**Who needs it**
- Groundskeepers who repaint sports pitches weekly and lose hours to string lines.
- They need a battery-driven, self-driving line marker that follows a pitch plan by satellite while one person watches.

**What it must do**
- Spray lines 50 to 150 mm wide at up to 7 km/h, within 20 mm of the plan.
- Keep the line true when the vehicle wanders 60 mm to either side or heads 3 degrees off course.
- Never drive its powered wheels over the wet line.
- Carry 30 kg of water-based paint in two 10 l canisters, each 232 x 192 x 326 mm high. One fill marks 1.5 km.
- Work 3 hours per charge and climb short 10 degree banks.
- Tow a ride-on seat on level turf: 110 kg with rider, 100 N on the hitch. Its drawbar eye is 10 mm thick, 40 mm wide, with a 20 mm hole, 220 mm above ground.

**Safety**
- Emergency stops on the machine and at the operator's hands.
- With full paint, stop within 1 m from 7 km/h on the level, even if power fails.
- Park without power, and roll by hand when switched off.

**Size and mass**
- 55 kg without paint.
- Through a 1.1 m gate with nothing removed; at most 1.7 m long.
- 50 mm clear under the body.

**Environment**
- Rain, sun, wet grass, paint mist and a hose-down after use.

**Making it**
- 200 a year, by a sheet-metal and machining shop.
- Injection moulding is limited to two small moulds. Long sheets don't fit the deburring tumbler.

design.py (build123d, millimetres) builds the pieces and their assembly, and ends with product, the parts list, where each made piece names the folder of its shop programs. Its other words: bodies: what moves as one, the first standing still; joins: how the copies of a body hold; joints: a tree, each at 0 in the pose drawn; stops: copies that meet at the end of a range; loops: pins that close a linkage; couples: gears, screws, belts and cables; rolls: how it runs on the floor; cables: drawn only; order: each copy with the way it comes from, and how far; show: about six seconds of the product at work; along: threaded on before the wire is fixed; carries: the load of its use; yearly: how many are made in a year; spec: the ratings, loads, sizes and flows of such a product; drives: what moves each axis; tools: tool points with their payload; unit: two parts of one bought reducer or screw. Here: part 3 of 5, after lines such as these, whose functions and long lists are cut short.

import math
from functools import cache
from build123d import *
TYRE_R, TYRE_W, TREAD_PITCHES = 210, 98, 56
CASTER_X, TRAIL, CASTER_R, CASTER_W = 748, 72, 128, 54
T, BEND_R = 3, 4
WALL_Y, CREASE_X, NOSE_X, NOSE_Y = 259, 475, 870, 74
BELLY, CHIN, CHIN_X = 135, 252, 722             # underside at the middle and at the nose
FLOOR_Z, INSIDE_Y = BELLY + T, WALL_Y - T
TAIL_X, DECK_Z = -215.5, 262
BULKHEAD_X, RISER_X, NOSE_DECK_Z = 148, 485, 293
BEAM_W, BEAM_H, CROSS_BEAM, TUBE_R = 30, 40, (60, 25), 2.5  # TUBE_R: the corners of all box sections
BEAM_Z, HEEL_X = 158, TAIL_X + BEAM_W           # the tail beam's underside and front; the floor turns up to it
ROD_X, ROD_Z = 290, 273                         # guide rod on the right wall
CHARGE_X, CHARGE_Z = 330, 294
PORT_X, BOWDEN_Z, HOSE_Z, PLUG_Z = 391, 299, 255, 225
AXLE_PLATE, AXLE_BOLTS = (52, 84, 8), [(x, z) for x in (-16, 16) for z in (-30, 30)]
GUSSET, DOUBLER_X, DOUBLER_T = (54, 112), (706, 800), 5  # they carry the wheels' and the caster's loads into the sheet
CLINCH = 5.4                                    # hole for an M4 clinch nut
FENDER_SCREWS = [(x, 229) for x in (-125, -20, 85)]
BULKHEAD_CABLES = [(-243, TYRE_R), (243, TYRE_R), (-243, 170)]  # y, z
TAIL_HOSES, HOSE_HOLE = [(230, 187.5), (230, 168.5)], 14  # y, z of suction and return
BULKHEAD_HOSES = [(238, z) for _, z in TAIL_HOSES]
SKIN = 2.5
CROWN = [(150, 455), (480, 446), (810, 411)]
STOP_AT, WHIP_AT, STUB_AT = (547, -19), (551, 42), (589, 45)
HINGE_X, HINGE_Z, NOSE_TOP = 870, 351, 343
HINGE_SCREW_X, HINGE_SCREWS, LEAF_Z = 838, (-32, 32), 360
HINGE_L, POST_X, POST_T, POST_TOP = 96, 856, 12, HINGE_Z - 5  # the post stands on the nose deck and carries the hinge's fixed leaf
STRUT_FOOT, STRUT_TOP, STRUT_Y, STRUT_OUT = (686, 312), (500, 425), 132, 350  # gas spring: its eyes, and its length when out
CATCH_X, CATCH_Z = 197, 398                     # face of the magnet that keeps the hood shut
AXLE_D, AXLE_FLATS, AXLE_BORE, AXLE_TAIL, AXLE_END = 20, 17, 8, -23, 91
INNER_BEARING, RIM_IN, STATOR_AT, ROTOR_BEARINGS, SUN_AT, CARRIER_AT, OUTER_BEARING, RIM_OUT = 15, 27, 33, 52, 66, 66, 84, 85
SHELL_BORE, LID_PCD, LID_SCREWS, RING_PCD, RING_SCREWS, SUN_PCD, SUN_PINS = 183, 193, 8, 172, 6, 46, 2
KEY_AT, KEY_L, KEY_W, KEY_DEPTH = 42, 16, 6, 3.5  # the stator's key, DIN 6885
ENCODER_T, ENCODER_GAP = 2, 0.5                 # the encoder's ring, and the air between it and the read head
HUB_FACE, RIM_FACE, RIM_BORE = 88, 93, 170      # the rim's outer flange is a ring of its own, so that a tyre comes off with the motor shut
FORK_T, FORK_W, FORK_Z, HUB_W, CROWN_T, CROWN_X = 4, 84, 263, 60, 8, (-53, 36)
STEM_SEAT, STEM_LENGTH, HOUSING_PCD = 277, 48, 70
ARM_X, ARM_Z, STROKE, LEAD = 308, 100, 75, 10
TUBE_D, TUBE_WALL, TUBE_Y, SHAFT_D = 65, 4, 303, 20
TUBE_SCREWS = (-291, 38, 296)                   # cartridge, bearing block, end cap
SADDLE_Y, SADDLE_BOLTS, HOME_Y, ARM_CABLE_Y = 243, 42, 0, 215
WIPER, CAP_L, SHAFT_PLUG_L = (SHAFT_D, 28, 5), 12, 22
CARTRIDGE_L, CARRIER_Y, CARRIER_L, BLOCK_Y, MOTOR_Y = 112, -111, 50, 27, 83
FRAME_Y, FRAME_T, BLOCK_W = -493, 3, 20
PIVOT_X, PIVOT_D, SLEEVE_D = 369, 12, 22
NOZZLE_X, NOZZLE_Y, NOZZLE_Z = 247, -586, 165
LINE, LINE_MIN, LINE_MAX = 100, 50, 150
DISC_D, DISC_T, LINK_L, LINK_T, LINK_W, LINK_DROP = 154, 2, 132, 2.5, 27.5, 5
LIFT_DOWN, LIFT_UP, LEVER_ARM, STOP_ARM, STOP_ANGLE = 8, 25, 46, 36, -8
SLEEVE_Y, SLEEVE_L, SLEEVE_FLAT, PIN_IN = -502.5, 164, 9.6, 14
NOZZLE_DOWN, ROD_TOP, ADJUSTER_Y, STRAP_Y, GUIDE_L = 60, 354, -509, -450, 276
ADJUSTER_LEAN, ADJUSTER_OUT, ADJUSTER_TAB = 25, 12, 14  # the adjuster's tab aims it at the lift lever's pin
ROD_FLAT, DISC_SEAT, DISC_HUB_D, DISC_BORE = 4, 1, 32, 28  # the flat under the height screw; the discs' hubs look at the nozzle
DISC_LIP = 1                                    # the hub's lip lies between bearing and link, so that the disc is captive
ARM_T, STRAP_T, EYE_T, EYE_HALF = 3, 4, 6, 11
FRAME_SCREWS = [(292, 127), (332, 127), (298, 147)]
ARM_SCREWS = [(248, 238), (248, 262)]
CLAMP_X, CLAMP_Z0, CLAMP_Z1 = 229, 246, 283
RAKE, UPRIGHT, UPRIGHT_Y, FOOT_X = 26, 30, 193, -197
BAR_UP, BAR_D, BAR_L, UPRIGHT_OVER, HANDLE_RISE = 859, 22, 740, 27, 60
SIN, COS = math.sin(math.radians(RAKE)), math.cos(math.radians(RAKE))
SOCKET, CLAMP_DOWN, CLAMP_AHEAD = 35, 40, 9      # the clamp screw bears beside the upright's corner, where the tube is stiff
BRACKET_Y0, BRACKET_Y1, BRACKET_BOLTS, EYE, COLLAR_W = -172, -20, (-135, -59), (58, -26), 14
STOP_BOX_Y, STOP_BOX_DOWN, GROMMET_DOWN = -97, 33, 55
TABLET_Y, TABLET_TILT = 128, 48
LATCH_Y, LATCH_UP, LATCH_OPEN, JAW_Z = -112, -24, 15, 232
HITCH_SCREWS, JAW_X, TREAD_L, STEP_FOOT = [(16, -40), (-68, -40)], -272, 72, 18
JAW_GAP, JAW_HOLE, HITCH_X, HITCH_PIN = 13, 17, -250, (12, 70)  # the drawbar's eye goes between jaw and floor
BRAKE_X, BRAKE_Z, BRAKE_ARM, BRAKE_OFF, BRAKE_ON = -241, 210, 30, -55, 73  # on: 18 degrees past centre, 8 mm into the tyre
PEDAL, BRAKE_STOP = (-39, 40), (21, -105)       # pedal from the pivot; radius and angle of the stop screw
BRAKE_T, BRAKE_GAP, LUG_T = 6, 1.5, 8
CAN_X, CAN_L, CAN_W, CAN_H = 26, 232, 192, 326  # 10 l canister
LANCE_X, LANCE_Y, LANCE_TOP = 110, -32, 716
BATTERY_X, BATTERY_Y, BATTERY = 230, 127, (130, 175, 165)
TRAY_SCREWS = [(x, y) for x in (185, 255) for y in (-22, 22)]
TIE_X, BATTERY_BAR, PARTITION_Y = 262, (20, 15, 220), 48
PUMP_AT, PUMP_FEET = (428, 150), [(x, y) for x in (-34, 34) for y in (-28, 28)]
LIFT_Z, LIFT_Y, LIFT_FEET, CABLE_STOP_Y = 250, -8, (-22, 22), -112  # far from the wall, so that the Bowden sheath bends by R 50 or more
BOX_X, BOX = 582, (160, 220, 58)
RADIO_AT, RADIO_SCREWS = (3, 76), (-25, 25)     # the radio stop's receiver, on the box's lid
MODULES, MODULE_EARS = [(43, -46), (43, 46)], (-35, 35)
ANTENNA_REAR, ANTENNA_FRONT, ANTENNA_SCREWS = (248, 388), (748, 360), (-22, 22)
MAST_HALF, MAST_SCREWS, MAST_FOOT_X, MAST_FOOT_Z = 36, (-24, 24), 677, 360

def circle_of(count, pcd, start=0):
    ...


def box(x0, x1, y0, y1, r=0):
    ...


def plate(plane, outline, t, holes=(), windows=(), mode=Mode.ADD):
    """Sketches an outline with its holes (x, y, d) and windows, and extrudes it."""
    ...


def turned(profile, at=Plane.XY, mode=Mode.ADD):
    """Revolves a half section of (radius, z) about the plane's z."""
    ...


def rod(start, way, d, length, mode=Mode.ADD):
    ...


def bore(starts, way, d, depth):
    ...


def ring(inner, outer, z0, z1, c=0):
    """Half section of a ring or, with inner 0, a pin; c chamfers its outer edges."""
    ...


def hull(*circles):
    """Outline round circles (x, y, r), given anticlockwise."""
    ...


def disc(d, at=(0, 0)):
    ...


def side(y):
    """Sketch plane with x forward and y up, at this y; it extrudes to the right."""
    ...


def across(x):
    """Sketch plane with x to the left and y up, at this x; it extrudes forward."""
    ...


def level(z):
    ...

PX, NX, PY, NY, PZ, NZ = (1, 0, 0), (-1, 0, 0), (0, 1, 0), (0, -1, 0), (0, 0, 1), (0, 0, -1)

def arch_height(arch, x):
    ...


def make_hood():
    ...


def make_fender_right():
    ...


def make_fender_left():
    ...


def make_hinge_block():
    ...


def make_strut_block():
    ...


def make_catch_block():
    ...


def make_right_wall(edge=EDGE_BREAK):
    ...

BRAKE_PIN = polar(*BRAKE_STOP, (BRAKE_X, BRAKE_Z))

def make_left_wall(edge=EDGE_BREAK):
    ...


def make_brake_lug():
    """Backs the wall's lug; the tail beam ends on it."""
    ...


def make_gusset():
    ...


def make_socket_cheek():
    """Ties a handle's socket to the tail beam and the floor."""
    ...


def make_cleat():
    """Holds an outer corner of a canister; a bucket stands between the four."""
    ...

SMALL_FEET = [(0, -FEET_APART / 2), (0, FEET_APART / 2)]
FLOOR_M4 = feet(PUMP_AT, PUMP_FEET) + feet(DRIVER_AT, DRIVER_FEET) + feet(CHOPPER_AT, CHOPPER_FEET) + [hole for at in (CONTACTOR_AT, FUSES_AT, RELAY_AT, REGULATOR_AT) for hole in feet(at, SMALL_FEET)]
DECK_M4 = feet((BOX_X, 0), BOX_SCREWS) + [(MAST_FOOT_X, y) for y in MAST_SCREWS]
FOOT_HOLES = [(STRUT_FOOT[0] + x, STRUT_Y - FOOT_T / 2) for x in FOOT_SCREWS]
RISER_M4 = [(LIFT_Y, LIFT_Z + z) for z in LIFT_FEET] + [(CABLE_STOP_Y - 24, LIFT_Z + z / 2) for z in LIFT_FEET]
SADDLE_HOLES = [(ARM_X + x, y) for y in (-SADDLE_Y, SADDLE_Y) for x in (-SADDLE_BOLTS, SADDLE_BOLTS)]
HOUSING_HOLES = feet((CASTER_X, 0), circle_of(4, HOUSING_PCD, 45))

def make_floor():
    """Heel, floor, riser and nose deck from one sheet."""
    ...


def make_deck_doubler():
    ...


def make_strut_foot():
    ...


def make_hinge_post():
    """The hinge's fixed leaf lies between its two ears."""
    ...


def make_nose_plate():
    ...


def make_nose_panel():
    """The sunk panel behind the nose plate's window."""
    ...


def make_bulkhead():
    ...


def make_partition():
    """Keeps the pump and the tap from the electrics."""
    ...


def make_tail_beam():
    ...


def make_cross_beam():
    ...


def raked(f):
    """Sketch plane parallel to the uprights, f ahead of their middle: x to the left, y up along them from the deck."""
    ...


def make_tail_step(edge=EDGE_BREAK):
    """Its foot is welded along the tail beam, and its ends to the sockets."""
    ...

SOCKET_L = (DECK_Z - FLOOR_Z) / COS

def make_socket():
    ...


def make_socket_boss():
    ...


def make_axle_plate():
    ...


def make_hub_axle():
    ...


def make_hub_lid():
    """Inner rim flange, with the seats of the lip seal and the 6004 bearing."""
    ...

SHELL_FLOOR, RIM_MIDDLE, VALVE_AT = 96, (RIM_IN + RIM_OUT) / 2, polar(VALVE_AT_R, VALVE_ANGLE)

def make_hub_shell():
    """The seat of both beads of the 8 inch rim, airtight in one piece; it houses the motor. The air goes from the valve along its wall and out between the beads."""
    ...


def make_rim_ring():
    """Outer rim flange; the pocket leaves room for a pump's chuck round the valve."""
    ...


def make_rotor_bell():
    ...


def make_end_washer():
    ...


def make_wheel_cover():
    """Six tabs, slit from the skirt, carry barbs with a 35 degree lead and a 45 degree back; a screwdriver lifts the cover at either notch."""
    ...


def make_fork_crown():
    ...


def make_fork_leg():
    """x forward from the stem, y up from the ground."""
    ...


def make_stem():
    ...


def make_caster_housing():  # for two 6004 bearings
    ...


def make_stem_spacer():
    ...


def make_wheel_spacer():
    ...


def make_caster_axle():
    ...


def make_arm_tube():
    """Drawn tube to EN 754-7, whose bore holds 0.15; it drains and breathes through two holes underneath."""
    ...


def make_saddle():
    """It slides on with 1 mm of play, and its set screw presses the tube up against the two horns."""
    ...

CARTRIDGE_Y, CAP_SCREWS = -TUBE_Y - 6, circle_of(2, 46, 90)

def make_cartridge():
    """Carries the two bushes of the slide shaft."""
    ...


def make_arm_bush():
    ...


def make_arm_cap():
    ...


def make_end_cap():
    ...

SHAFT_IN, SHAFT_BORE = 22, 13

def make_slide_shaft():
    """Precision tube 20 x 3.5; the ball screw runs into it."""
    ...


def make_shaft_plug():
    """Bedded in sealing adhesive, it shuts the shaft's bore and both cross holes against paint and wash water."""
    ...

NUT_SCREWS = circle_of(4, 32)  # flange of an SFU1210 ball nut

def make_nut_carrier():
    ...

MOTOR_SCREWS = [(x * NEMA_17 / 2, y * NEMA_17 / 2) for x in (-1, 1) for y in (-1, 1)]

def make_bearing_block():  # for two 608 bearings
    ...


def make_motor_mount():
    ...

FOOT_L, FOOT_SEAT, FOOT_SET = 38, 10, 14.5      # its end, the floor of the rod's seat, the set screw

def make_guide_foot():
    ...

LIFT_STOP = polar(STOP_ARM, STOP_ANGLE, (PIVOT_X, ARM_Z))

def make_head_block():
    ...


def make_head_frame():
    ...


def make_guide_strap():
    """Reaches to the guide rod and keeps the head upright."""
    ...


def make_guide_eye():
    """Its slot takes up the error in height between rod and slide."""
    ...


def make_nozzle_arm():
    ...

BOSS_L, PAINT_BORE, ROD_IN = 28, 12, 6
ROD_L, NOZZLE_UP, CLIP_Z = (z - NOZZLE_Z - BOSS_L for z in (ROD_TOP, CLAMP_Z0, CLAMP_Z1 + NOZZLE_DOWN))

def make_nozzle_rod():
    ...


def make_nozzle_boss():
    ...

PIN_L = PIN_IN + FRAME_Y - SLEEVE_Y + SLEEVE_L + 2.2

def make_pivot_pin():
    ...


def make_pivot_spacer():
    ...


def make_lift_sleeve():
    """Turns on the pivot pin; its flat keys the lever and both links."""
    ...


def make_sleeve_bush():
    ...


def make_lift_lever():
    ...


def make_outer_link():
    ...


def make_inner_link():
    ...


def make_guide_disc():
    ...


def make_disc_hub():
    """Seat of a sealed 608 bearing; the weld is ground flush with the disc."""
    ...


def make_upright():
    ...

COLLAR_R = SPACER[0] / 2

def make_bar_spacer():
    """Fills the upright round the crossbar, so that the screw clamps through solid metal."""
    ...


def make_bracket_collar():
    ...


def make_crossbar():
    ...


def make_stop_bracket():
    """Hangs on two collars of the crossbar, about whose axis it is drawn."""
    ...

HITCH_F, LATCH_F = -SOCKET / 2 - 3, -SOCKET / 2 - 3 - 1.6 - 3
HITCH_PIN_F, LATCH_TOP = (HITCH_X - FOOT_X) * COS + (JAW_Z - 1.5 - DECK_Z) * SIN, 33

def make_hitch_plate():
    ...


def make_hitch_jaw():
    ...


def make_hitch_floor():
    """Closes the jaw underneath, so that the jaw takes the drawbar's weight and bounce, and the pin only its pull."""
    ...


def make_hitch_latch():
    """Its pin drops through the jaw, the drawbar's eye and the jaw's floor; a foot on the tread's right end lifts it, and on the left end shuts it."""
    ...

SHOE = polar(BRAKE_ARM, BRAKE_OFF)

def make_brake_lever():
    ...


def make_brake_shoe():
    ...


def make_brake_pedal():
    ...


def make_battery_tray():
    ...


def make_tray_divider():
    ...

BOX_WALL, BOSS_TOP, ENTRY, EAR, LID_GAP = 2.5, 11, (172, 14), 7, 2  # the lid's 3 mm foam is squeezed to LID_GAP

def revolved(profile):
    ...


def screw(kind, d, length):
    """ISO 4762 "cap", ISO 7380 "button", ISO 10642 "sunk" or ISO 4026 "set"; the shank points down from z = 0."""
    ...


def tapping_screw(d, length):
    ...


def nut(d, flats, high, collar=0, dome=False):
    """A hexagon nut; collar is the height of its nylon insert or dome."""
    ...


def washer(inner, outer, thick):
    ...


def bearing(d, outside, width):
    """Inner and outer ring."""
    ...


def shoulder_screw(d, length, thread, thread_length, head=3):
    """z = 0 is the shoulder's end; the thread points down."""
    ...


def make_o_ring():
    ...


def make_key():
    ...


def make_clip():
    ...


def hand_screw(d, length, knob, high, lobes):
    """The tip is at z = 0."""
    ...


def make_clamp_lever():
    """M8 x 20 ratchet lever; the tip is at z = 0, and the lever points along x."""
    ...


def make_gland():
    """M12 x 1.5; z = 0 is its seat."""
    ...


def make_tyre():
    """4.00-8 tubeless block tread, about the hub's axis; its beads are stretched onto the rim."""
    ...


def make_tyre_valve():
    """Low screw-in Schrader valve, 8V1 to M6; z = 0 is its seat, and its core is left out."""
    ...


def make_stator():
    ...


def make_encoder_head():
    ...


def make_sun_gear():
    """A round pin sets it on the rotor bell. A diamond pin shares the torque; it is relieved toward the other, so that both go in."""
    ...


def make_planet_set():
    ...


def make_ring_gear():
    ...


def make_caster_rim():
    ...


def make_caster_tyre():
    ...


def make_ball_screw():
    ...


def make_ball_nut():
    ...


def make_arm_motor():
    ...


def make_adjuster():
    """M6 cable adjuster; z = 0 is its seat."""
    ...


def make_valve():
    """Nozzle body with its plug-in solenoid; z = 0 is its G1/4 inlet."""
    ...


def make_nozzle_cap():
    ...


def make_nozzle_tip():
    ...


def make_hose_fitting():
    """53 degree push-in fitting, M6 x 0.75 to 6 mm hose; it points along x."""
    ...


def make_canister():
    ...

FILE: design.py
def make_pump():
    with BuildPart() as p:
        plate(Plane.XY, box(-42, 42, -36, 36, 6), 5, [(x, y, 4.5) for x, y in PUMP_FEET])
        plate(level(5), box(-20, 20, -34, 34), 10)
        turned([(0, -78), (26, -78, 4), (26, 36), (34, 40), (34, 76, 4), (16, 76), (16, 88, 2), (0, 88)], Plane((0, 0, 40), z_dir=PY))
        for x in (-18, 18):
            rod((x, 58, 60), PZ, 16, 26)
        rod((0, -64, 60), PZ, 10, 12)
    return p.part


def make_tap():
    """Three-way tap; z = 0 is its panel face."""
    with BuildPart() as p:
        plate(Plane.XY, box(-14, 14, -14, 14, 4), 28)
        rod((0, 0, 0), NZ, 16, 13)
        rod((0, 0, 0), NZ, 8, 24)
        plate(level(-30), box(-3, 3, -7, 7, 2), 7)
        rod((-28, 0, 14), PX, 13, 56)
        rod((0, 0, 14), PY, 13, 28)
    return p.part


def make_main_switch():
    with BuildPart() as p:
        plate(Plane.XY, box(-22, 22, -22, 22, 5), 30)
        rod((0, 0, 0), NZ, 22, 13)
        plate(level(-30), box(-3, 3, -10, 10, 2), 18)
        for x, y in ((-12, 0), (12, 0)):
            rod((x, y, 30), PZ, 10, 6)
    return p.part


def footed(w, l, h, holes, sockets, ear=3):
    """A cased unit on a flange with screw holes, with plugs on its top."""
    x, y = (max(max(abs(hole[k]) for hole in holes) + 6, size / 2) for k, size in enumerate((w, l)))
    with BuildPart() as p:
        plate(Plane.XY, box(-x, x, -y, y, 4), ear, [(a, b, 4.5 if ear == 3 else 3.2) for a, b in holes])
        plate(level(ear), box(-w / 2, w / 2, -l / 2, l / 2, 4), h - ear)
        for a, b in sockets:
            rod((a, b, h), PZ, 10, 6)
    return p.part


DRIVER_PLUGS, CONTACTOR_PLUGS = [(-32, -30), (-32, 0), (0, 30), (32, 30), (-20, 30), (32, -30)], [(-12, 10), (-12, -10), (12, -10), (12, 10)]
FUSE_PLUGS = [(x, y) for y in (-12, 12) for x in range(-24, 25, 12)]
MODULE_HOLES, MODULE_PLUGS = [(0, y) for y in MODULE_EARS], [(x, y) for x in (-14, 14) for y in (-14, 14)]


RELAY_PLUGS, CHOPPER_PLUGS, REGULATOR_PORTS = [(8, -15), (8, 0), (-22, -15), (-8, 15), (24, 15)], [(26, 0)], [(16, 15), (16, -15), (-16, -15), (-16, 15)]


def make_brake_relay():
    with BuildPart() as p:
        add(footed(64, 46, 44, SMALL_FEET, RELAY_PLUGS))
        plate(level(44), box(-28, -20, -3, 9, 2), 10)  # free-wheel lever
    return p.part


def make_regulator():
    """Ports: from the pump, to the tap, back from the tap, and return."""
    with BuildPart() as p:
        add(footed(46, 44, 34, SMALL_FEET, REGULATOR_PORTS))
        turned([(0, 34), (11, 34), (9, 50), (5, 50), (5, 54), (12, 54), (12, 66, 2), (0, 66)])
    return p.part


def make_hose_tie():
    """Round two hoses that lie side by side along z."""
    with BuildPart() as p:
        plate(level(-2.4), hull((-5, 0, 7.2), (5, 0, 7.2)), 4.8, windows=[hull((-5, 0, 6.05), (5, 0, 6.05))])
        plate(level(-3), box(11.5, 16, -3, 3, 1), 6)
    return p.part


def make_battery():
    w, l, h = BATTERY
    with BuildPart() as p:
        plate(Plane.XY, box(-w / 2, w / 2, -l / 2, l / 2, 8), h)
        chamfer(p.edges().group_by(Axis.Z)[0], 2)
        plate(side(8), [(-48, h), (-48, h + 26, 8), (10, h + 26, 8), (10, h), (2, h), (2, h + 19, 3), (-40, h + 19, 3), (-40, h)], 16)
        rod((50, 0, h), PZ, 20, 12)
    return p.part


def make_antenna():
    with BuildPart() as p:
        turned([(0, 0), (33, 0), (33, 8), (27, 21, 8), (0, 21)])
        rod((0, 0, 6), PX, 8, 38)
        bore([(0, y, 0) for y in ANTENNA_SCREWS], PZ, 4, 8)
    return p.part


def make_radio_stop():
    with BuildPart() as p:
        plate(Plane.XY, box(-40, 40, -25, 25, 6), 22)
        rod((-30, -15, 22), PZ, 10, 6)
        bore([(x, 0, 0) for x in RADIO_SCREWS], PZ, 4, 8)
    return p.part


ENTRY_HOLES = [12 * k - 78 for k in range(14)]


def make_cable_entry():
    """Split rubber strip; it slides down into the box's notch, and the lid holds it."""
    x, y = ENTRY[0] / 2, ENTRY[1] / 2
    with BuildPart() as p:
        plate(across(-3), box(-x - 3, x + 3, -y - 3, y), 3)
        plate(across(0), [(0.8 - x, -y), (x - 0.8, -y), (x, y), (-x, y)], BOX_WALL + 0.3)
        plate(across(BOX_WALL + 0.3), box(-x - 3, x + 3, -y - 3, y), 2)
        bore([(-3, hole, 0) for hole in ENTRY_HOLES], PX, 6, 9)
    return p.part


def crown_seat(x, y):
    """The place of a fitting on the hood's crown, square to it."""
    return Location((x, y, arch_height(CROWN, x)), (0, math.degrees(math.atan((arch_height(CROWN, x - 1) - arch_height(CROWN, x + 1)) / 2)), 0))


def aerial(at, profile):
    """A whip on an M10 stud; it stands upright on the sloping crown."""
    with BuildPart() as p:
        turned([(0, -14), (5, -14), (5, 0), (9, 0), (9, 4), (0, 4)])
        turned(profile, Rot(0, -crown_seat(*at).orientation.Y, 0) * level(2))
    return p.part


def make_stop_button():
    with BuildPart() as p:
        turned([(0, -16), (11, -16), (11, 0), (15, 0), (15, 3), (17, 4), (20, 17), (20, 22, 2), (0, 22)])
        bore([(x, y, 15) for x, y in circle_of(12, 42)], PZ, 4, 8)
    return p.part


def make_stop_contacts():
    with BuildPart() as p:
        turned(ring(22, 30, -18, 0))
        plate(level(-42), box(-15, 15, -18, 18, 3), 24)
    return p.part


def make_handle_stop():
    with BuildPart() as p:
        plate(across(0), box(-22, 22, -20, 20, 4), 34)
        turned([(0, 34), (10, 34), (10, 40), (16, 42), (16, 50, 3), (0, 50)], Plane((0, 0, 0), z_dir=PX))
        rod((17, -22, 0), NY, 10, 8)
        bore([(0, y, 0) for y in (-14, 14)], PX, 4, 9)
    return p.part


def make_hinge_base():
    """The hinge's fixed leaf, with its pin."""
    half = HINGE_L / 2
    with BuildPart() as p:
        plate(level(POST_TOP), box(HINGE_X - 20, HINGE_X - 6, -half, half), 3, [(POST_X, y, 4.5) for y in HINGE_SCREWS])
        for y in (20 - half, half):
            plate(side(y), hull((HINGE_X - 8, POST_TOP + 1.5, 1.5), (HINGE_X, HINGE_Z, 5)), 20)
        rod((HINGE_X, -half, HINGE_Z), PY, 6, HINGE_L)
    return p.part


def make_hinge_leaf():
    with BuildPart() as p:
        plate(level(LEAF_Z - 3), box(HINGE_SCREW_X - 10, HINGE_X - 18, -44, 44, 3), 3, [(HINGE_SCREW_X, y, 4.5) for y in HINGE_SCREWS])
        plate(side(26), [(HINGE_X - 20, LEAF_Z - 3), (HINGE_X - 8, LEAF_Z - 3), (HINGE_X - 3, HINGE_Z + 3), (HINGE_X + 2, HINGE_Z + 4), (HINGE_X - 4, LEAF_Z), (HINGE_X - 20, LEAF_Z)], 52)
        rod((HINGE_X, -27.9, HINGE_Z), PY, 10, 55.8)
        bore([(HINGE_X, -28, HINGE_Z)], PY, 6, 56)
    return p.part


STRUT_IN, STRUT_TUBE, STRUT_EYE = math.dist(STRUT_FOOT, STRUT_TOP), 174, 18


def strut_eye(z):
    plate(side(3.9), disc(15, (0, z)), 7.8, [(0, z, 8.1)])


def make_strut_rod():
    """z runs from the lower eye to the upper; the piston ends the stroke."""
    piston = STRUT_OUT - STRUT_EYE - STRUT_TUBE + 12
    with BuildPart() as p:
        strut_eye(0)
        turned([(0, 6), (3, 6), (3, piston), (6.1, piston), (6.1, piston + 6), (0, piston + 6)])
    return p.part


def make_strut_tube():
    top, low = STRUT_IN - STRUT_EYE, STRUT_IN - STRUT_EYE - STRUT_TUBE
    with BuildPart() as p:
        strut_eye(STRUT_IN)
        turned([(3.05, low), (7.5, low, 1), (7.5, top, 2), (3, top), (3, STRUT_IN - 6), (0, STRUT_IN - 6), (0, top - 6), (6.2, top - 6), (6.2, low + 12), (3.05, low + 12)])
    return p.part


def make_lid_gasket():
    """3 mm foam tape; z = 0 is the lid's underside."""
    x, y = BOX[0] / 2, BOX[1] / 2
    with BuildPart() as p:
        plate(level(-3), box(-x, x, -y, y, 8), 3, windows=[box(6 - x, x - 6, 6 - y, y - 6, 2)])
    return p.part


def make_grip():
    with BuildPart() as p:
        turned([(0, 0), (BAR_D / 2 - 0.3, 0), (BAR_D / 2 - 0.3, -114), (16, -114, 3), (17.5, -55, 400), (16.5, 6, 8), (0, 6)])
        for z in range(-102, -10, 9):
            turned(ring(31, 40, z, z + 2), mode=Mode.SUBTRACT)
    return p.part


@cache
def grommet(hole, cable, sheet):
    """z = 0 is the sheet's near face."""
    return revolved([(cable / 2, -sheet - 1.5), (hole / 2 + 1, -sheet - 1.5), (hole / 2 + 1, -sheet), (hole / 2, -sheet), (hole / 2, 0), (hole / 2 + 2, 0), (hole / 2 + 2, 2, 1), (cable / 2, 2)])


def make_end_plug():
    with BuildPart() as p:
        plate(Plane.XY, box(-15, 15, -15, 15, 2.5), 4)
        plate(level(-12), box(-13.54, 13.54, -13.54, 13.54, 1), 12, windows=[box(-11, 11, -11, 11)])
    return p.part


TABLET = (236, 164, 15)
TABLET_SEAT = Location((55, 0, 128), (0, -TABLET_TILT, 0))  # from the crossbar's axis


def make_tablet():
    l, w, h = TABLET
    with BuildPart() as p:
        plate(Plane.XY, box(-l / 2, l / 2, -w / 2, w / 2, 14), h)
        plate(level(h - 1), box(18 - l / 2, l / 2 - 18, 16 - w / 2, w / 2 - 16, 3), 1, mode=Mode.SUBTRACT)
    return p.part


def make_tablet_mount():
    """Bar clamp, ball arm and sprung cradle; a screw through the bar keeps it from turning."""
    l, w, h = TABLET
    seat = Plane(TABLET_SEAT)
    ball, elbow = seat.from_local_coords((0, 0, -30)), Vector(50, 0, 26)
    with BuildPart() as p:
        plate(side(16), hull((0, 0, 21), (elbow.X, elbow.Z, 16)), 32, [(0, 0, BAR_D - 0.08)])
        rod(elbow, ball - elbow, 28, (ball - elbow).length)
        rod((elbow + ball) / 2, NY, 10, 30)
        rod((elbow + ball) / 2 + Vector(0, -28, 0), NY, 36, 12)
        rod((30, 0, 0), (0.45, 0, -0.9), 12, 16)
        rod((37, 0, -14), (0.45, 0, -0.9), 34, 10)
        turned([(0, -44), (14, -44, 10), (14, -22), (30, -14), (0, -14)], seat)
        plate(seat.offset(-14), box(8 - l / 2, l / 2 - 8, -56, 56, 10), 14)
        for s in (-1, 1):
            plate(Plane(seat.origin + Vector(0, 70, 0), seat.x_dir, NY), [(s * x, z) for x, z in ((l / 2 - 24, -14), (l / 2 + 6, -14), (l / 2 + 6, h + 5), (l / 2 - 6, h + 5), (l / 2 - 6, h), (l / 2, h), (l / 2, 0), (l / 2 - 24, 0))], 140)
        bore([(-22 * COS, 0, -22 * SIN)], (COS, 0, SIN), 5.5, 22)
        bore([(0, 0, 0)], (COS, 0, SIN), 5, 27)
    return p.part


# ---------------------------------------------------------------- places

def on(point, way):
    """A place whose z points this way: a screw's head, a nut's top."""
    return Location(Plane(tuple(point), z_dir=tuple(way)))


def point(place, *local):
    return tuple((place * Pos(*local)).position)


HERE, FLIP, TO_LEFT, TO_RIGHT = Location(), Rot(180, 0, 0), Rot(-90, 0, 0), Rot(90, 0, 0)
HUBS = [Pos(0, -WALL_Y, TYRE_R) * TO_RIGHT, Pos(0, WALL_Y, TYRE_R) * TO_LEFT]
CASTER_HUB = Pos(CASTER_X - TRAIL, 0, CASTER_R) * TO_LEFT
STEM_AT = Pos(CASTER_X, 0, STEM_SEAT)
ARM = Pos(ARM_X, 0, ARM_Z) * TO_LEFT
HEAD = Pos(0, FRAME_Y, 0)
PIVOT = Pos(PIVOT_X, 0, ARM_Z) * Rot(0, -LINK_DROP, 0)
SLEEVE_AT = PIVOT * Pos(0, SLEEVE_Y, 0) * TO_RIGHT
LINKS = [PIVOT * Pos(0, NOZZLE_Y + s * (LINE / 2 + DISC_T + 1), 0) for s in (-1, 1)]
DISCS = [link * Pos(-LINK_L, 0, 0) * turn for link, turn in zip(LINKS, (TO_LEFT, TO_RIGHT))]  # z points at the nozzle
LINK_SCREWS = [link * Pos(0, -s * (LINK_W / 2 - LINK_T), 0) for link, s in zip(LINKS, (-1, 1))]
NOZZLE = Pos(NOZZLE_X, NOZZLE_Y, NOZZLE_Z)
CLAMP_Z = (CLAMP_Z0 + CLAMP_Z1) / 2
HANDLE = Pos(FOOT_X, 0, DECK_Z) * Rot(0, -RAKE, 0)
BAR = HANDLE * Pos(0, 0, BAR_UP)
TABLET_AT = Pos(*point(BAR, 0, TABLET_Y, 0))
FORWARD, BACK, UP, DOWN = (COS, 0, SIN), (-COS, 0, -SIN), (-SIN, 0, COS), (SIN, 0, -COS)
BRAKE = Pos(BRAKE_X, WALL_Y + BRAKE_GAP + BRAKE_T, BRAKE_Z) * TO_RIGHT
LATCH_PIVOT = Location(raked(HITCH_F)) * Pos(LATCH_Y, LATCH_UP, 0) * FLIP
STRUT_WAY = tuple(Vector(STRUT_TOP[0] - STRUT_FOOT[0], 0, STRUT_TOP[1] - STRUT_FOOT[1]).normalized())
STRUT = Location(Plane((STRUT_FOOT[0], STRUT_Y + 4, STRUT_FOOT[1]), x_dir=Vector(PY).cross(Vector(STRUT_WAY)), z_dir=STRUT_WAY))
CLINCH_NUTS = [on((x, y, BELLY), NZ) for x, y in FLOOR_M4 + TRAY_SCREWS] + [on((x, y, NOSE_DECK_Z), NZ) for x, y in DECK_M4]
CLINCH_NUTS += [on((RISER_X, y, z), PX) for y, z in RISER_M4] + [on((BULKHEAD_X, y, MAST_FOOT_Z), NX) for y in MAST_SCREWS]
CANS = [Pos(CAN_X, s * (CAN_W / 2 + 2), FLOOR_Z) for s in (-1, 1)]
CLEATS = [Pos(CAN_X + x * (CAN_L / 2 + 1.5), y * (CAN_W + 3), FLOOR_Z) * Rot(0, 0, 90 * k) for k, (x, y) in enumerate(((-1, -1), (1, -1), (1, 1), (-1, 1)))]
LANCE = Pos(LANCE_X, LANCE_Y, 0)
TIES = [Pos(x, LANCE_Y, z) * Rot(0, lean, 0) for x, z, lean in ((LANCE_X - 5, 620, 0), (46, 707, 63), (-65, 532, 30))]  # the first goes round the lance
HITCH_PIN_AT = Location(raked(HITCH_PIN_F)) * Pos(0, LATCH_TOP + BEND_R + 4, 0) * TO_RIGHT
BOX_AT = Pos(BOX_X, 0, NOSE_DECK_Z + T)
RADIO_STOP = BOX_AT * Pos(*RADIO_AT, BOX[2] + LID_GAP + 2)
BATTERY_TOP = FLOOR_Z + 2 + BATTERY[2]
LIFT_AT, CABLE_STOP = Pos(RISER_X - T, LIFT_Y, LIFT_Z), Pos(RISER_X - T, CABLE_STOP_Y, LIFT_Z)
ADJUSTERS = [Pos(CLAMP_X + 2 * ARM_T, ADJUSTER_Y, CLAMP_Z1 - 2 * ARM_T) * Rot(0, -ADJUSTER_LEAN, 0) * Pos(ADJUSTER_OUT, 0, 2 * ARM_T), on(point(CABLE_STOP, -16, -2, 0), NY)]
WIRE_WAY = point(Rot(0, -ADJUSTER_LEAN, 0), *NZ)
SOCKETS = [Pos(x, -INSIDE_Y, z) * TO_RIGHT for x, z in ((CHARGE_X, CHARGE_Z), (PORT_X, PLUG_Z))]
ANTENNAS = [Pos(x, 0, z) * Rot(0, 0, turn) for (x, z), turn in ((ANTENNA_REAR, 0), (ANTENNA_FRONT, 90))]
HANDLE_PLUG = HANDLE * Pos(0, -UPRIGHT_Y, 5)
STOP_SEAT, WHIP_SEATS = crown_seat(*STOP_AT), [crown_seat(*WHIP_AT), crown_seat(*STUB_AT)]

if __name__ == "__main__":
    socket, socket_boss, upright, end_plug, grip, axle_plate = make_socket(), make_socket_boss(), make_upright(), make_end_plug(), make_grip(), make_axle_plate()
    axle, lid, shell, bell, end_washer, cover, tyre = make_hub_axle(), make_hub_lid(), make_hub_shell(), make_rotor_bell(), make_end_washer(), make_wheel_cover(), make_tyre()
    stator, encoder, sun, planets, ring_gear, key, o_ring = make_stator(), make_encoder_head(), make_sun_gear(), make_planet_set(), make_ring_gear(), make_key(), make_o_ring()
    wheel_spacer, saddle, arm_bush, sleeve_bush, guide_disc, gusset = make_wheel_spacer(), make_saddle(), make_arm_bush(), make_sleeve_bush(), make_guide_disc(), make_gusset()
    fork_leg, battery, antenna, entry, canister, adjuster = make_fork_leg(), make_battery(), make_antenna(), make_cable_entry(), make_canister(), make_adjuster()
    clamp_lever, width_knob, bar_spacer = make_clamp_lever(), hand_screw(6, 20, 11, 6, 10), make_bar_spacer()
    rim_ring, tyre_valve, disc_hub, cheek, cleat, collar, tie = make_rim_ring(), make_tyre_valve(), make_disc_hub(), make_socket_cheek(), make_cleat(), make_bracket_collar(), make_hose_tie()
    clinch_nut = revolved([(2, -0.9), (CLINCH / 2, -0.9), (CLINCH / 2, 0), (3.95, 0), (3.95, 2), (2, 2)])
    lock = {5: nut(5, 8, 4.7, 1.5), 6: nut(6, 10, 5.2, 1.8), 10: nut(10, 16, 8.4, 3), 16: nut(16, 24, 14.8, 4.8)}

    assembly = Compound(children=[
        HERE * make_floor(),  # Floor-1
        HERE * make_right_wall(),  # Right wall-1
        HERE * make_left_wall(),  # Left wall-1
        HERE * make_nose_plate(),  # Nose plate-1
        HERE * make_nose_panel(),  # Nose panel-1
        HERE * make_bulkhead(),  # Bulkhead-1
        HERE * make_partition(),  # Partition-1
        Pos(TAIL_X + BEAM_W / 2, -INSIDE_Y, BEAM_Z + BEAM_H / 2) * TO_LEFT * make_tail_beam(),  # Tail beam-1
        Pos(0, -INSIDE_Y, BELLY - CROSS_BEAM[1] / 2) * TO_LEFT * make_cross_beam(),  # Cross beam-1
        HERE * make_tail_step(),  # Tail step-1
        *[Location(Plane((x * (CROSS_BEAM[0] + T) / 2, s * INSIDE_Y, FLOOR_Z), (0, -s, 0), (-s, 0, 0))) * gusset for s in (-1, 1) for x in (-1, 1)],  # Gusset
        Pos(0, 0, NOSE_DECK_Z + T) * make_deck_doubler(),  # Deck doubler-1
        Pos(0, INSIDE_Y, 0) * make_brake_lug(),  # Brake lug-1
        *[place * clinch_nut for place in CLINCH_NUTS],  # Clinch nut
        *[HANDLE * Pos(0, s * UPRIGHT_Y, 0) * socket for s in (-1, 1)],  # Socket
        *[Pos(0, s * UPRIGHT_Y + y * (SOCKET + T) / 2, 0) * cheek for s in (-1, 1) for y in (-1, 1)],  # Socket cheek
        *[place * cleat for place in CLEATS],  # Cleat
        *[HANDLE * on((CLAMP_AHEAD, s * (UPRIGHT_Y - SOCKET / 2), -CLAMP_DOWN), (0, -s, 0)) * socket_boss for s in (-1, 1)],  # Socket boss
        *[HANDLE * Location(Plane((CLAMP_AHEAD, s * (UPRIGHT_Y - UPRIGHT / 2), -CLAMP_DOWN), (1, 0, -1), (0, -s, 0))) * clamp_lever for s in (-1, 1)],  # Clamp lever
        HERE * make_fender_right(),  # Right fender-1
        HERE * make_fender_left(),  # Left fender-1
        *[Pos(x, s * y, DECK_Z + SKIN) * screw("button", 5, 16) for s in (-1, 1) for x, y in FENDER_SCREWS],  # Fender screw
        *[on((x, s * y, DECK_Z - T), NZ) * lock[5] for s in (-1, 1) for x, y in FENDER_SCREWS],  # Fender nut

        *[hub * Pos(0, 0, -T - AXLE_PLATE[2]) * axle_plate for hub in HUBS],  # Axle plate
        *[hub * Pos(x, y, 0) * screw("button", 8, 12) for hub in HUBS for x, y in AXLE_BOLTS],  # Axle plate screw
        *[hub * axle for hub in HUBS],  # Hub axle
        *[hub * Pos(0, 0, -T - AXLE_PLATE[2]) * FLIP * nut(20, 30, 10) for hub in HUBS],  # Axle nut
        *[hub * lid for hub in HUBS],  # Hub lid
        *[hub * Pos(0, 0, 7) * washer(26, 37, 7) for hub in HUBS],  # Lip seal
        *[hub * Pos(0, 0, 29.8) * o_ring for hub in HUBS],  # Lid O-ring

        *[hub * Pos(0, 0, INNER_BEARING) * bearing(20, 42, 12)[0] for hub in HUBS],  # Lid bearing inner
        *[hub * Pos(0, 0, INNER_BEARING) * bearing(20, 42, 12)[1] for hub in HUBS],  # Lid bearing outer
        *[hub * Pos(0, 0, RIM_IN) * washer(60, 74, ENCODER_T) for hub in HUBS],  # Encoder ring
        *[hub * encoder for hub in HUBS],  # Encoder head
        *[hub * Pos(AXLE_D / 2 - KEY_DEPTH, 0, KEY_AT) * key for hub in HUBS],  # Key
        *[hub * stator for hub in HUBS],  # Stator
        *[hub * Pos(0, 0, 30) * washer(161.4, 172, 21) for hub in HUBS],  # Magnet ring
        *[hub * bell for hub in HUBS],  # Rotor bell
        *[hub * Pos(0, 0, ROTOR_BEARINGS + z) * bearing(20, 32, 7)[0] for hub in HUBS for z in (0, 7)],  # Rotor bearing inner
        *[hub * Pos(0, 0, ROTOR_BEARINGS + z) * bearing(20, 32, 7)[1] for hub in HUBS for z in (0, 7)],  # Rotor bearing outer
        *[hub * sun for hub in HUBS],  # Sun gear
        *[hub * planets for hub in HUBS],  # Planet set
        *[hub * ring_gear for hub in HUBS],  # Ring gear
        *[hub * Pos(0, 0, OUTER_BEARING) * bearing(17, 30, 7)[0] for hub in HUBS],  # Shell bearing inner
        *[hub * Pos(0, 0, OUTER_BEARING) * bearing(17, 30, 7)[1] for hub in HUBS],  # Shell bearing outer
        *[hub * Pos(0, 0, AXLE_END) * end_washer for hub in HUBS],  # End washer
        *[hub * Pos(0, 0, AXLE_END + 4) * screw("sunk", 6, 16) for hub in HUBS],  # Axle end screw
        *[hub * shell for hub in HUBS],  # Hub shell
        *[hub * tyre for hub in HUBS],  # Tyre
        *[hub * Pos(x, y, RIM_IN - 5) * FLIP * screw("cap", 5, 16) for hub in HUBS for x, y in circle_of(LID_SCREWS, LID_PCD)],  # Lid screw
        *[hub * Pos(x, y, HUB_FACE) * screw("sunk", 4, 12) for hub in HUBS for x, y in circle_of(RING_SCREWS, RING_PCD)],  # Ring gear screw
        *[hub * Pos(*VALVE_AT, HUB_FACE) * tyre_valve for hub in HUBS],  # Tyre valve
        *[hub * rim_ring for hub in HUBS],  # Rim ring
        *[hub * Pos(x, y, RIM_FACE) * screw("button", 5, 16) for hub in HUBS for x, y in circle_of(LID_SCREWS, LID_PCD)],  # Rim screw
        *[hub * cover for hub in HUBS],  # Wheel cover

        STEM_AT * make_caster_housing(),  # Caster housing-1
        *[Pos(x, y, NOSE_DECK_Z + T + DOUBLER_T) * screw("cap", 6, 16) for x, y in HOUSING_HOLES],  # Housing screw
        *[STEM_AT * Pos(0, 0, z) * bearing(20, 42, 12)[0] for z in (0, STEM_LENGTH - 12)],  # Swivel bearing inner
        *[STEM_AT * Pos(0, 0, z) * bearing(20, 42, 12)[1] for z in (0, STEM_LENGTH - 12)],  # Swivel bearing outer
        STEM_AT * Pos(0, 0, 12) * make_stem_spacer(),  # Stem spacer-1
        STEM_AT * make_stem(),  # Stem-1
        STEM_AT * Pos(0, 0, STEM_LENGTH) * lock[16],  # Stem nut-1
        Pos(CASTER_X, 0, FORK_Z) * make_fork_crown(),  # Fork crown-1
        *[Pos(CASTER_X, y, 0) * TO_RIGHT * fork_leg for y in (FORK_T - FORK_W / 2, FORK_W / 2)],  # Fork leg
        CASTER_HUB * make_caster_axle(),  # Caster axle-1
        *[CASTER_HUB * turn * Pos(0, 0, HUB_W / 2) * wheel_spacer for turn in (FLIP, HERE)],  # Wheel spacer
        *[CASTER_HUB * turn * Pos(0, 0, HUB_W / 2 - 8) * bearing(12, 28, 8)[0] for turn in (FLIP, HERE)],  # Wheel bearing inner
        *[CASTER_HUB * turn * Pos(0, 0, HUB_W / 2 - 8) * bearing(12, 28, 8)[1] for turn in (FLIP, HERE)],  # Wheel bearing outer
        *[CASTER_HUB * turn * Pos(0, 0, FORK_W / 2) * washer(8.4, 16, 1.6) for turn in (FLIP, HERE)],  # Caster washer
        *[CASTER_HUB * turn * Pos(0, 0, FORK_W / 2 + 1.6) * screw("button", 8, 16) for turn in (FLIP, HERE)],  # Caster screw
        CASTER_HUB * make_caster_rim(),  # Caster rim-1
        CASTER_HUB * make_caster_tyre(),  # Caster tyre-1

        ARM * make_arm_tube(),  # Arm tube-1
        *[Pos(ARM_X, s * SADDLE_Y + 6, ARM_Z) * TO_RIGHT * saddle for s in (-1, 1)],  # Saddle
        *[Pos(x, y, FLOOR_Z) * screw("cap", 6, 16) for x, y in SADDLE_HOLES],  # Saddle screw
        *[on((ARM_X, s * SADDLE_Y, ARM_Z - TUBE_D / 2 - 8), NZ) * screw("set", 6, 8) for s in (-1, 1)],  # Saddle set screw
        *[ARM * on((s * TUBE_D / 2, 0, y), (s, 0, 0)) * screw("button", 4, 10) for y in TUBE_SCREWS for s in (-1, 1)],  # Tube screw
        ARM * Pos(0, 0, CARTRIDGE_Y) * make_cartridge(),  # Cartridge-1
        *[ARM * place * arm_bush for place in (Pos(0, 0, CARTRIDGE_Y - 2), Pos(0, 0, CARTRIDGE_Y + CARTRIDGE_L + 2) * FLIP)],  # Arm bush
        ARM * Pos(0, 0, CARTRIDGE_Y - CAP_L) * make_arm_cap(),  # Arm cap-1
        ARM * Pos(0, 0, CARTRIDGE_Y - CAP_L) * washer(*WIPER),  # Wiper-1
        *[ARM * Pos(x, y, CARTRIDGE_Y - CAP_L) * FLIP * screw("button", 4, 20) for x, y in CAP_SCREWS],  # Cap screw
        ARM * Pos(0, 0, TUBE_Y) * make_end_cap(),  # End cap-1
        ARM * Pos(0, 0, BLOCK_Y) * make_bearing_block(),  # Bearing block-1
        ARM * Pos(0, 0, BLOCK_Y + 20) * make_motor_mount(),  # Motor mount-1
        *[ARM * Pos(0, 0, BLOCK_Y + z) * bearing(8, 22, 7)[0] for z in (3, 10)],  # Screw bearing inner
        *[ARM * Pos(0, 0, BLOCK_Y + z) * bearing(8, 22, 7)[1] for z in (3, 10)],  # Screw bearing outer
        ARM * Pos(0, 0, BLOCK_Y + 17) * washer(8.1, 12, 1),  # Shim-1
        ARM * Pos(0, 0, BLOCK_Y + 18) * nut(8, 13, 4),  # Screw nut-1
        ARM * make_ball_screw(),  # Ball screw-1
        ARM * Pos(0, 0, MOTOR_Y - 30) * revolved([(4, 0), (9.5, 0), (9.5, 25), (2.5, 25), (2.5, 11), (4, 11)]),  # Coupling-1
        ARM * Pos(0, 0, MOTOR_Y) * make_arm_motor(),  # Arm motor-1
        ARM * Pos(0, 0, MOTOR_Y) * revolved(ring(0, 5, -18, 50)),  # Arm motor shaft-1
        *[ARM * Pos(x, y, BLOCK_Y) * FLIP * screw("cap", 3, 60) for x, y in MOTOR_SCREWS],  # Motor screw
        ARM * Pos(0, 0, CARRIER_Y - 4) * washer(19.5, 30, 4),  # Out buffer-1
        ARM * Pos(0, 0, BLOCK_Y - 5) * washer(17, 24, 5),  # In buffer-1
        ARM * Pos(0, 0, CARRIER_Y) * make_nut_carrier(),  # Nut carrier-1
        ARM * Pos(0, 0, CARRIER_Y + CARRIER_L) * make_ball_nut(),  # Ball nut-1
        *[ARM * Pos(x, y, CARRIER_Y + CARRIER_L + 8) * screw("cap", 4, 16) for x, y in NUT_SCREWS],  # Ball nut screw
        *[ARM * on((s * 20, 0, CARRIER_Y + SHAFT_IN / 2), (s, 0, 0)) * screw("set", 5, 10) for s in (-1, 1)],  # Carrier set screw
        ARM * Pos(0, 0, FRAME_Y) * make_slide_shaft(),  # Slide shaft-1
        ARM * Pos(0, 0, FRAME_Y) * make_shaft_plug(),  # Shaft plug-1
        Pos(ARM_X, HOME_Y, ARM_Z + 21) * revolved([(0, 0), (4, 0), (4, 30), (3, 32), (3, 38), (0, 38)]),  # Home sensor-1
        Pos(ARM_X, HOME_Y, ARM_Z + TUBE_D / 2) * nut(8, 13, 4),  # Sensor nut-1
        Pos(ARM_X, ARM_CABLE_Y, ARM_Z + TUBE_D / 2) * make_gland(),  # Arm gland-1
        on((ROD_X, -WALL_Y, ROD_Z), NY) * make_guide_foot(),  # Guide foot-1
        on((ROD_X, -INSIDE_Y, ROD_Z), PY) * lock[10],  # Guide foot nut-1
        on((ROD_X, -WALL_Y - FOOT_L, ROD_Z), NY) * revolved(ring(0, 9.99, FOOT_SEAT - FOOT_L, GUIDE_L, 0.5)),  # Guide rod-1
        on((ROD_X, -WALL_Y, ROD_Z), NY) * on((0, -11, FOOT_SET), NY) * screw("set", 5, 6),  # Rod set screw-1
        on((ROD_X, -WALL_Y - FOOT_L - GUIDE_L, ROD_Z), NY) * revolved([(0, 0), (4.85, 0), (4.85, -8), (6.5, -8), (6.5, 3, 3), (0, 3)]),  # Rod cap-1

        HEAD * make_head_block(),  # Head block-1
        on((283, FRAME_Y + BLOCK_W / 2, ARM_Z), NX) * screw("cap", 5, 45),  # Shaft screw-1
        HEAD * make_head_frame(),  # Head frame-1
        *[on((x, FRAME_Y - FRAME_T, z), NY) * screw("button", 5, 12) for x, z in FRAME_SCREWS],  # Frame screw
        HEAD * make_guide_strap(),  # Guide strap-1
        Pos(ROD_X, STRAP_Y, ROD_Z) * TO_RIGHT * make_guide_eye(),  # Guide eye-1
        HEAD * make_nozzle_arm(),  # Nozzle arm-1
        *[on((x, FRAME_Y - FRAME_T - ARM_T, z), NY) * screw("button", 5, 12) for x, z in ARM_SCREWS],  # Nozzle arm screw
        *[on((x, FRAME_Y, z), PY) * lock[5] for x, z in ARM_SCREWS],  # Nozzle arm nut
        on((CLAMP_X, NOZZLE_Y, CLAMP_Z), NX) * nut(6, 11, 5),  # Weld nut-1
        *[place * Pos(0, 0, 17 + 2 * LINK_T) * nut(6, 11, 5) for place in LINK_SCREWS],  # Weld nut
        on((NOZZLE_X - ROD_FLAT, NOZZLE_Y, CLAMP_Z), NX) * hand_screw(6, 25, 16, 7, 12),  # Height screw-1
        NOZZLE * Pos(0, 0, BOSS_L) * make_nozzle_rod(),  # Nozzle rod-1
        NOZZLE * Pos(0, 0, BOSS_L + CLIP_Z) * make_clip(),  # Rod clip-1
        NOZZLE * make_nozzle_boss(),  # Nozzle boss-1
        NOZZLE * Pos(9.5, 0, 9) * make_hose_fitting(),  # Hose fitting-1
        NOZZLE * make_valve(),  # Valve-1
        NOZZLE * make_nozzle_cap(),  # Nozzle cap-1
        NOZZLE * make_nozzle_tip(),  # Nozzle tip-1
        on((PIVOT_X, FRAME_Y + PIN_IN, ARM_Z), NY) * make_pivot_pin(),  # Pivot pin-1
        on((PIVOT_X, FRAME_Y + BLOCK_W, ARM_Z), PY) * screw("cap", 6, 16),  # Pin screw-1
        on((PIVOT_X, FRAME_Y, ARM_Z), NY) * make_pivot_spacer(),  # Pivot spacer-1
        on((PIVOT_X, FRAME_Y + PIN_IN - PIN_L, ARM_Z), NY) * washer(6.4, 18, 1.6),  # Pin washer-1
        on((PIVOT_X, FRAME_Y + PIN_IN - PIN_L - 1.6, ARM_Z), NY) * screw("button", 6, 12),  # Pin end screw-1
        on((LIFT_STOP[0], FRAME_Y, LIFT_STOP[1]), NY) * shoulder_screw(8, 16, 6, 11),  # Lift stop-1
        SLEEVE_AT * make_lift_sleeve(),  # Lift sleeve-1
        *[SLEEVE_AT * place * sleeve_bush for place in (HERE, Pos(0, 0, SLEEVE_L) * FLIP)],  # Sleeve bush
        SLEEVE_AT * make_lift_lever(),  # Lift lever-1
        PIVOT * on((0, NOZZLE_Y, -7), NZ) * revolved(ring(0, 6, 0, 36, 0.6)),  # Centre pin-1
        SLEEVE_AT * Pos(-LEVER_ARM, 0, 0) * FLIP * shoulder_screw(4, 2, 3, 3),  # Wire pin-1
        LINKS[0] * make_outer_link(),  # Outer link-1
        LINKS[1] * make_inner_link(),  # Inner link-1
        *[place * Pos(0, 0, SLEEVE_FLAT) * width_knob for place in LINK_SCREWS],  # Width screw
        *[place * Pos(0, 0, DISC_SEAT) * guide_disc for place in DISCS],  # Guide disc
        *[place * Pos(0, 0, DISC_SEAT) * disc_hub for place in DISCS],  # Disc hub
        *[place * Pos(0, 0, DISC_SEAT + DISC_LIP) * bearing(8, 22, 7)[0] for place in DISCS],  # Disc bearing inner
        *[place * Pos(0, 0, DISC_SEAT + DISC_LIP) * bearing(8, 22, 7)[1] for place in DISCS],  # Disc bearing outer
        *[place * washer(8.1, 12, DISC_SEAT + DISC_LIP) for place in DISCS],  # Disc shim
        *[place * Pos(0, 0, DISC_LIP) * shoulder_screw(8, 8, 6, 9, head=2) for place in DISCS],  # Disc screw
        *[place * Pos(0, 0, -LINK_T) * FLIP * nut(6, 10, 4.8, 7.2, True) for place in DISCS],  # Disc nut
        *[place * adjuster for place in ADJUSTERS],  # Adjuster
        *[place * Pos(0, 0, -t) * FLIP * nut(6, 10, 5.2) for place, t in zip(ADJUSTERS, (ARM_T, 2))],  # Adjuster nut

        *[HANDLE * Pos(0, s * UPRIGHT_Y, 0) * upright for s in (-1, 1)],  # Upright
        *[BAR * Pos(0, s * UPRIGHT_Y, UPRIGHT_OVER) * end_plug for s in (-1, 1)],  # End plug
        BAR * on((0, -UPRIGHT_Y - UPRIGHT / 2, -GROMMET_DOWN), NY) * grommet(8, 5, 1.5),  # Grommet-1
        *[on((BULKHEAD_X + T, y, z), PX) * grommet(12, 7, T) for y, z in BULKHEAD_CABLES],  # Sheet grommet
        on((PORT_X, -WALL_Y, HOSE_Z), NY) * grommet(12, 7, T),  # Sheet grommet-4
        *[on((BULKHEAD_X, y, z), NX) * grommet(HOSE_HOLE, 11, T) for y, z in BULKHEAD_HOSES],  # Hose grommet
        *[on((x, y, z), way) * grommet(HOSE_HOLE, 11, 2) for x, way in ((TAIL_X, NX), (HEEL_X, PX)) for y, z in TAIL_HOSES],  # Beam grommet
        HANDLE * on((SOCKET / 2, -UPRIGHT_Y, -SOCKET_L), PX) * grommet(8, 5, 2),  # Socket grommet-1
        *[BAR * Pos(0, s * UPRIGHT_Y, 0) * TO_LEFT * bar_spacer for s in (-1, 1)],  # Bar spacer
        HANDLE_PLUG * revolved([(2, 0), (4, 0), (7.5, 10), (7.5, 70), (4, 80), (2, 80)]),  # Handle plug-1
        BAR * TO_LEFT * make_crossbar(),  # Crossbar-1
        *[BAR * on((0, s * BAR_L / 2, 0), (0, s, 0)) * grip for s in (-1, 1)],  # Grip
        *[BAR * on((-UPRIGHT / 2, s * UPRIGHT_Y, 0), NX) * screw("button", 5, 35) for s in (-1, 1)],  # Bar screw
        *[BAR * on((UPRIGHT / 2, s * UPRIGHT_Y, 0), PX) * nut(5, 8, 4, 6, True) for s in (-1, 1)],  # Bar nut
        BAR * make_stop_bracket(),  # Stop bracket-1
        *[BAR * Pos(0, y, 0) * TO_LEFT * collar for y in BRACKET_BOLTS],  # Bracket collar
        *[BAR * on((-COLLAR_R - 2, y, 0), NX) * screw("button", 5, 35) for y in BRACKET_BOLTS],  # Bracket screw
        *[BAR * on((COLLAR_R, y, 0), PX) * lock[5] for y in BRACKET_BOLTS],  # Bracket nut
        BAR * Pos(-COLLAR_R, STOP_BOX_Y, -STOP_BOX_DOWN) * make_handle_stop(),  # Handle stop-1
        *[BAR * on((-COLLAR_R - 2, STOP_BOX_Y + y, -STOP_BOX_DOWN), NX) * screw("button", 4, 8) for y in (-14, 14)],  # Handle stop screw
        TABLET_AT * make_tablet_mount(),  # Tablet mount-1
        BAR * on((-21, TABLET_Y, 0), NX) * screw("cap", 5, 45),  # Mount screw-1
        TABLET_AT * TABLET_SEAT * make_tablet(),  # Tablet-1

        HERE * make_hitch_plate(),  # Hitch plate-1
        HERE * make_hitch_jaw(),  # Hitch jaw-1
        HERE * make_hitch_floor(),  # Hitch floor-1
        HERE * make_hitch_latch(),  # Hitch latch-1
        HITCH_PIN_AT * revolved(ring(0, HITCH_PIN[0], 0, HITCH_PIN[1], 1.2)),  # Hitch pin-1
        *[Location(raked(HITCH_F)) * Pos(y, u, 0) * FLIP * screw("button", 6, 16) for y, u in HITCH_SCREWS],  # Hitch screw
        *[Location(raked(HITCH_F + 3 + T)) * Pos(y, u, 0) * lock[6] for y, u in HITCH_SCREWS + [(LATCH_Y, LATCH_UP)]],  # Hitch nut
        LATCH_PIVOT * shoulder_screw(8, 6, 6, 14),  # Latch screw-1
        LATCH_PIVOT * Pos(0, 0, 4.6) * revolved([(4.1, 0.7), (8, 0), (8, 0.7), (4.1, 1.4)]),  # Latch spring-1
        LATCH_PIVOT * washer(8.4, 16, 1.6),  # Latch washer-1
        BRAKE * FLIP * Pos(0, 0, 1.2 - 16) * shoulder_screw(12, 16, 10, 16, 5),  # Brake screw-1
        BRAKE * Pos(0, 0, BRAKE_T) * washer(12.2, 24, BRAKE_GAP),  # Brake washer-1
        BRAKE * FLIP * revolved([(6.1, 0.3), (12.5, 0), (12.5, 0.9), (6.1, 1.2)]),  # Brake spring-1
        on((BRAKE_X, INSIDE_Y - LUG_T, BRAKE_Z), NY) * lock[10],  # Brake nut-1
        BRAKE * make_brake_lever(),  # Brake lever-1
        on((BRAKE_PIN[0], INSIDE_Y - LUG_T, BRAKE_PIN[1]), NY) * screw("cap", 8, 20),  # Brake stop-1
        BRAKE * Pos(*SHOE, 0) * FLIP * make_brake_shoe(),  # Brake shoe-1
        BRAKE * Pos(*PEDAL, BRAKE_T) * make_brake_pedal(),  # Brake pedal-1

        HERE * make_hood(),  # Hood-1
        HERE * make_hinge_block(),  # Hinge block-1
        Location(across(POST_X - POST_T / 2)) * Pos(0, NOSE_DECK_Z + T, 0) * make_hinge_post(),  # Hinge post-1
        HERE * make_hinge_base(),  # Hinge base-1
        *[Pos(POST_X, y, POST_TOP + 3) * screw("cap", 4, 10) for y in HINGE_SCREWS],  # Base screw
        HERE * make_hinge_leaf(),  # Hinge leaf-1
        *[on((HINGE_SCREW_X, y, LEAF_Z - 3), NZ) * tapping_screw(4.2, 16) for y in HINGE_SCREWS],  # Leaf screw
        *[on((POST_X, y, NOSE_DECK_Z), NZ) * screw("cap", 5, 12) for y in HINGE_SCREWS],  # Post screw
        HERE * make_strut_block(),  # Strut block-1
        on((STRUT_TOP[0], STRUT_Y, STRUT_TOP[1]), NY) * washer(6, 8.04, 12.7),  # Strut insert-1
        Pos(STRUT_FOOT[0], STRUT_Y, NOSE_DECK_Z + T) * TO_RIGHT * make_strut_foot(),  # Strut foot-1
        *[on((x, y, NOSE_DECK_Z), NZ) * screw("cap", 5, 12) for x, y in FOOT_HOLES],  # Post screw
        *[on((x, STRUT_Y, z), PY) * shoulder_screw(8, 8, 6, 11) for x, z in (STRUT_FOOT, STRUT_TOP)],  # Strut screw
        STRUT * make_strut_rod(),  # Strut rod-1
        STRUT * make_strut_tube(),  # Strut tube-1
        HERE * make_catch_block(),  # Catch block-1
        Pos(CATCH_X, 0, CATCH_Z) * revolved(ring(0, 18, 0, 2)),  # Strike-1
        Pos(CATCH_X, 0, CATCH_Z) * revolved([(0, -17), (2.5, -17), (2.5, -5), (8, -5), (8, 0), (0, 0)]),  # Hood magnet-1
        *[place * nut(5, 8, 2.5) for place in (Pos(CATCH_X, 0, ANTENNA_REAR[1]), on((CATCH_X, 0, ANTENNA_REAR[1] - 2), NZ))],  # Magnet nut
        STOP_SEAT * make_stop_button(),  # Stop button-1
        STOP_SEAT * Pos(0, 0, -SKIN - 0.05) * make_stop_contacts(),  # Stop contacts-1
        WHIP_SEATS[0] * aerial(WHIP_AT, [(0, 0), (7, 0), (7, 34), (3.5, 44), (3.5, 54), (1.8, 56), (1.8, 300), (3, 301), (3, 315, 2), (0, 315)]),  # Long aerial-1
        WHIP_SEATS[1] * aerial(STUB_AT, [(0, 0), (5.5, 0), (5.5, 24), (4, 101, 3), (0, 101)]),  # Short aerial-1
        *[seat * Pos(0, 0, -SKIN - 0.02) * FLIP * nut(10, 16, 5) for seat in WHIP_SEATS],  # Aerial nut

        Pos(BATTERY_X, 0, FLOOR_Z) * make_battery_tray(),  # Battery tray-1
        Pos(BATTERY_X, 0, FLOOR_Z + 2) * make_tray_divider(),  # Tray divider-1
        *[Pos(x, y, FLOOR_Z + 4) * screw("button", 4, 10) for x, y in TRAY_SCREWS],  # Tray screw
        *[Pos(BATTERY_X, s * BATTERY_Y, FLOOR_Z + 2) * battery for s in (-1, 1)],  # Battery
        Pos(TIE_X, 0, BELLY + 202) * revolved(ring(0, 6, -210, 0, 0.5)),  # Tie rod-1
        *[place * nut(6, 10, 5.2) for place in (Pos(TIE_X, 0, FLOOR_Z + 4), on((TIE_X, 0, BELLY), NZ))],  # Tie nut
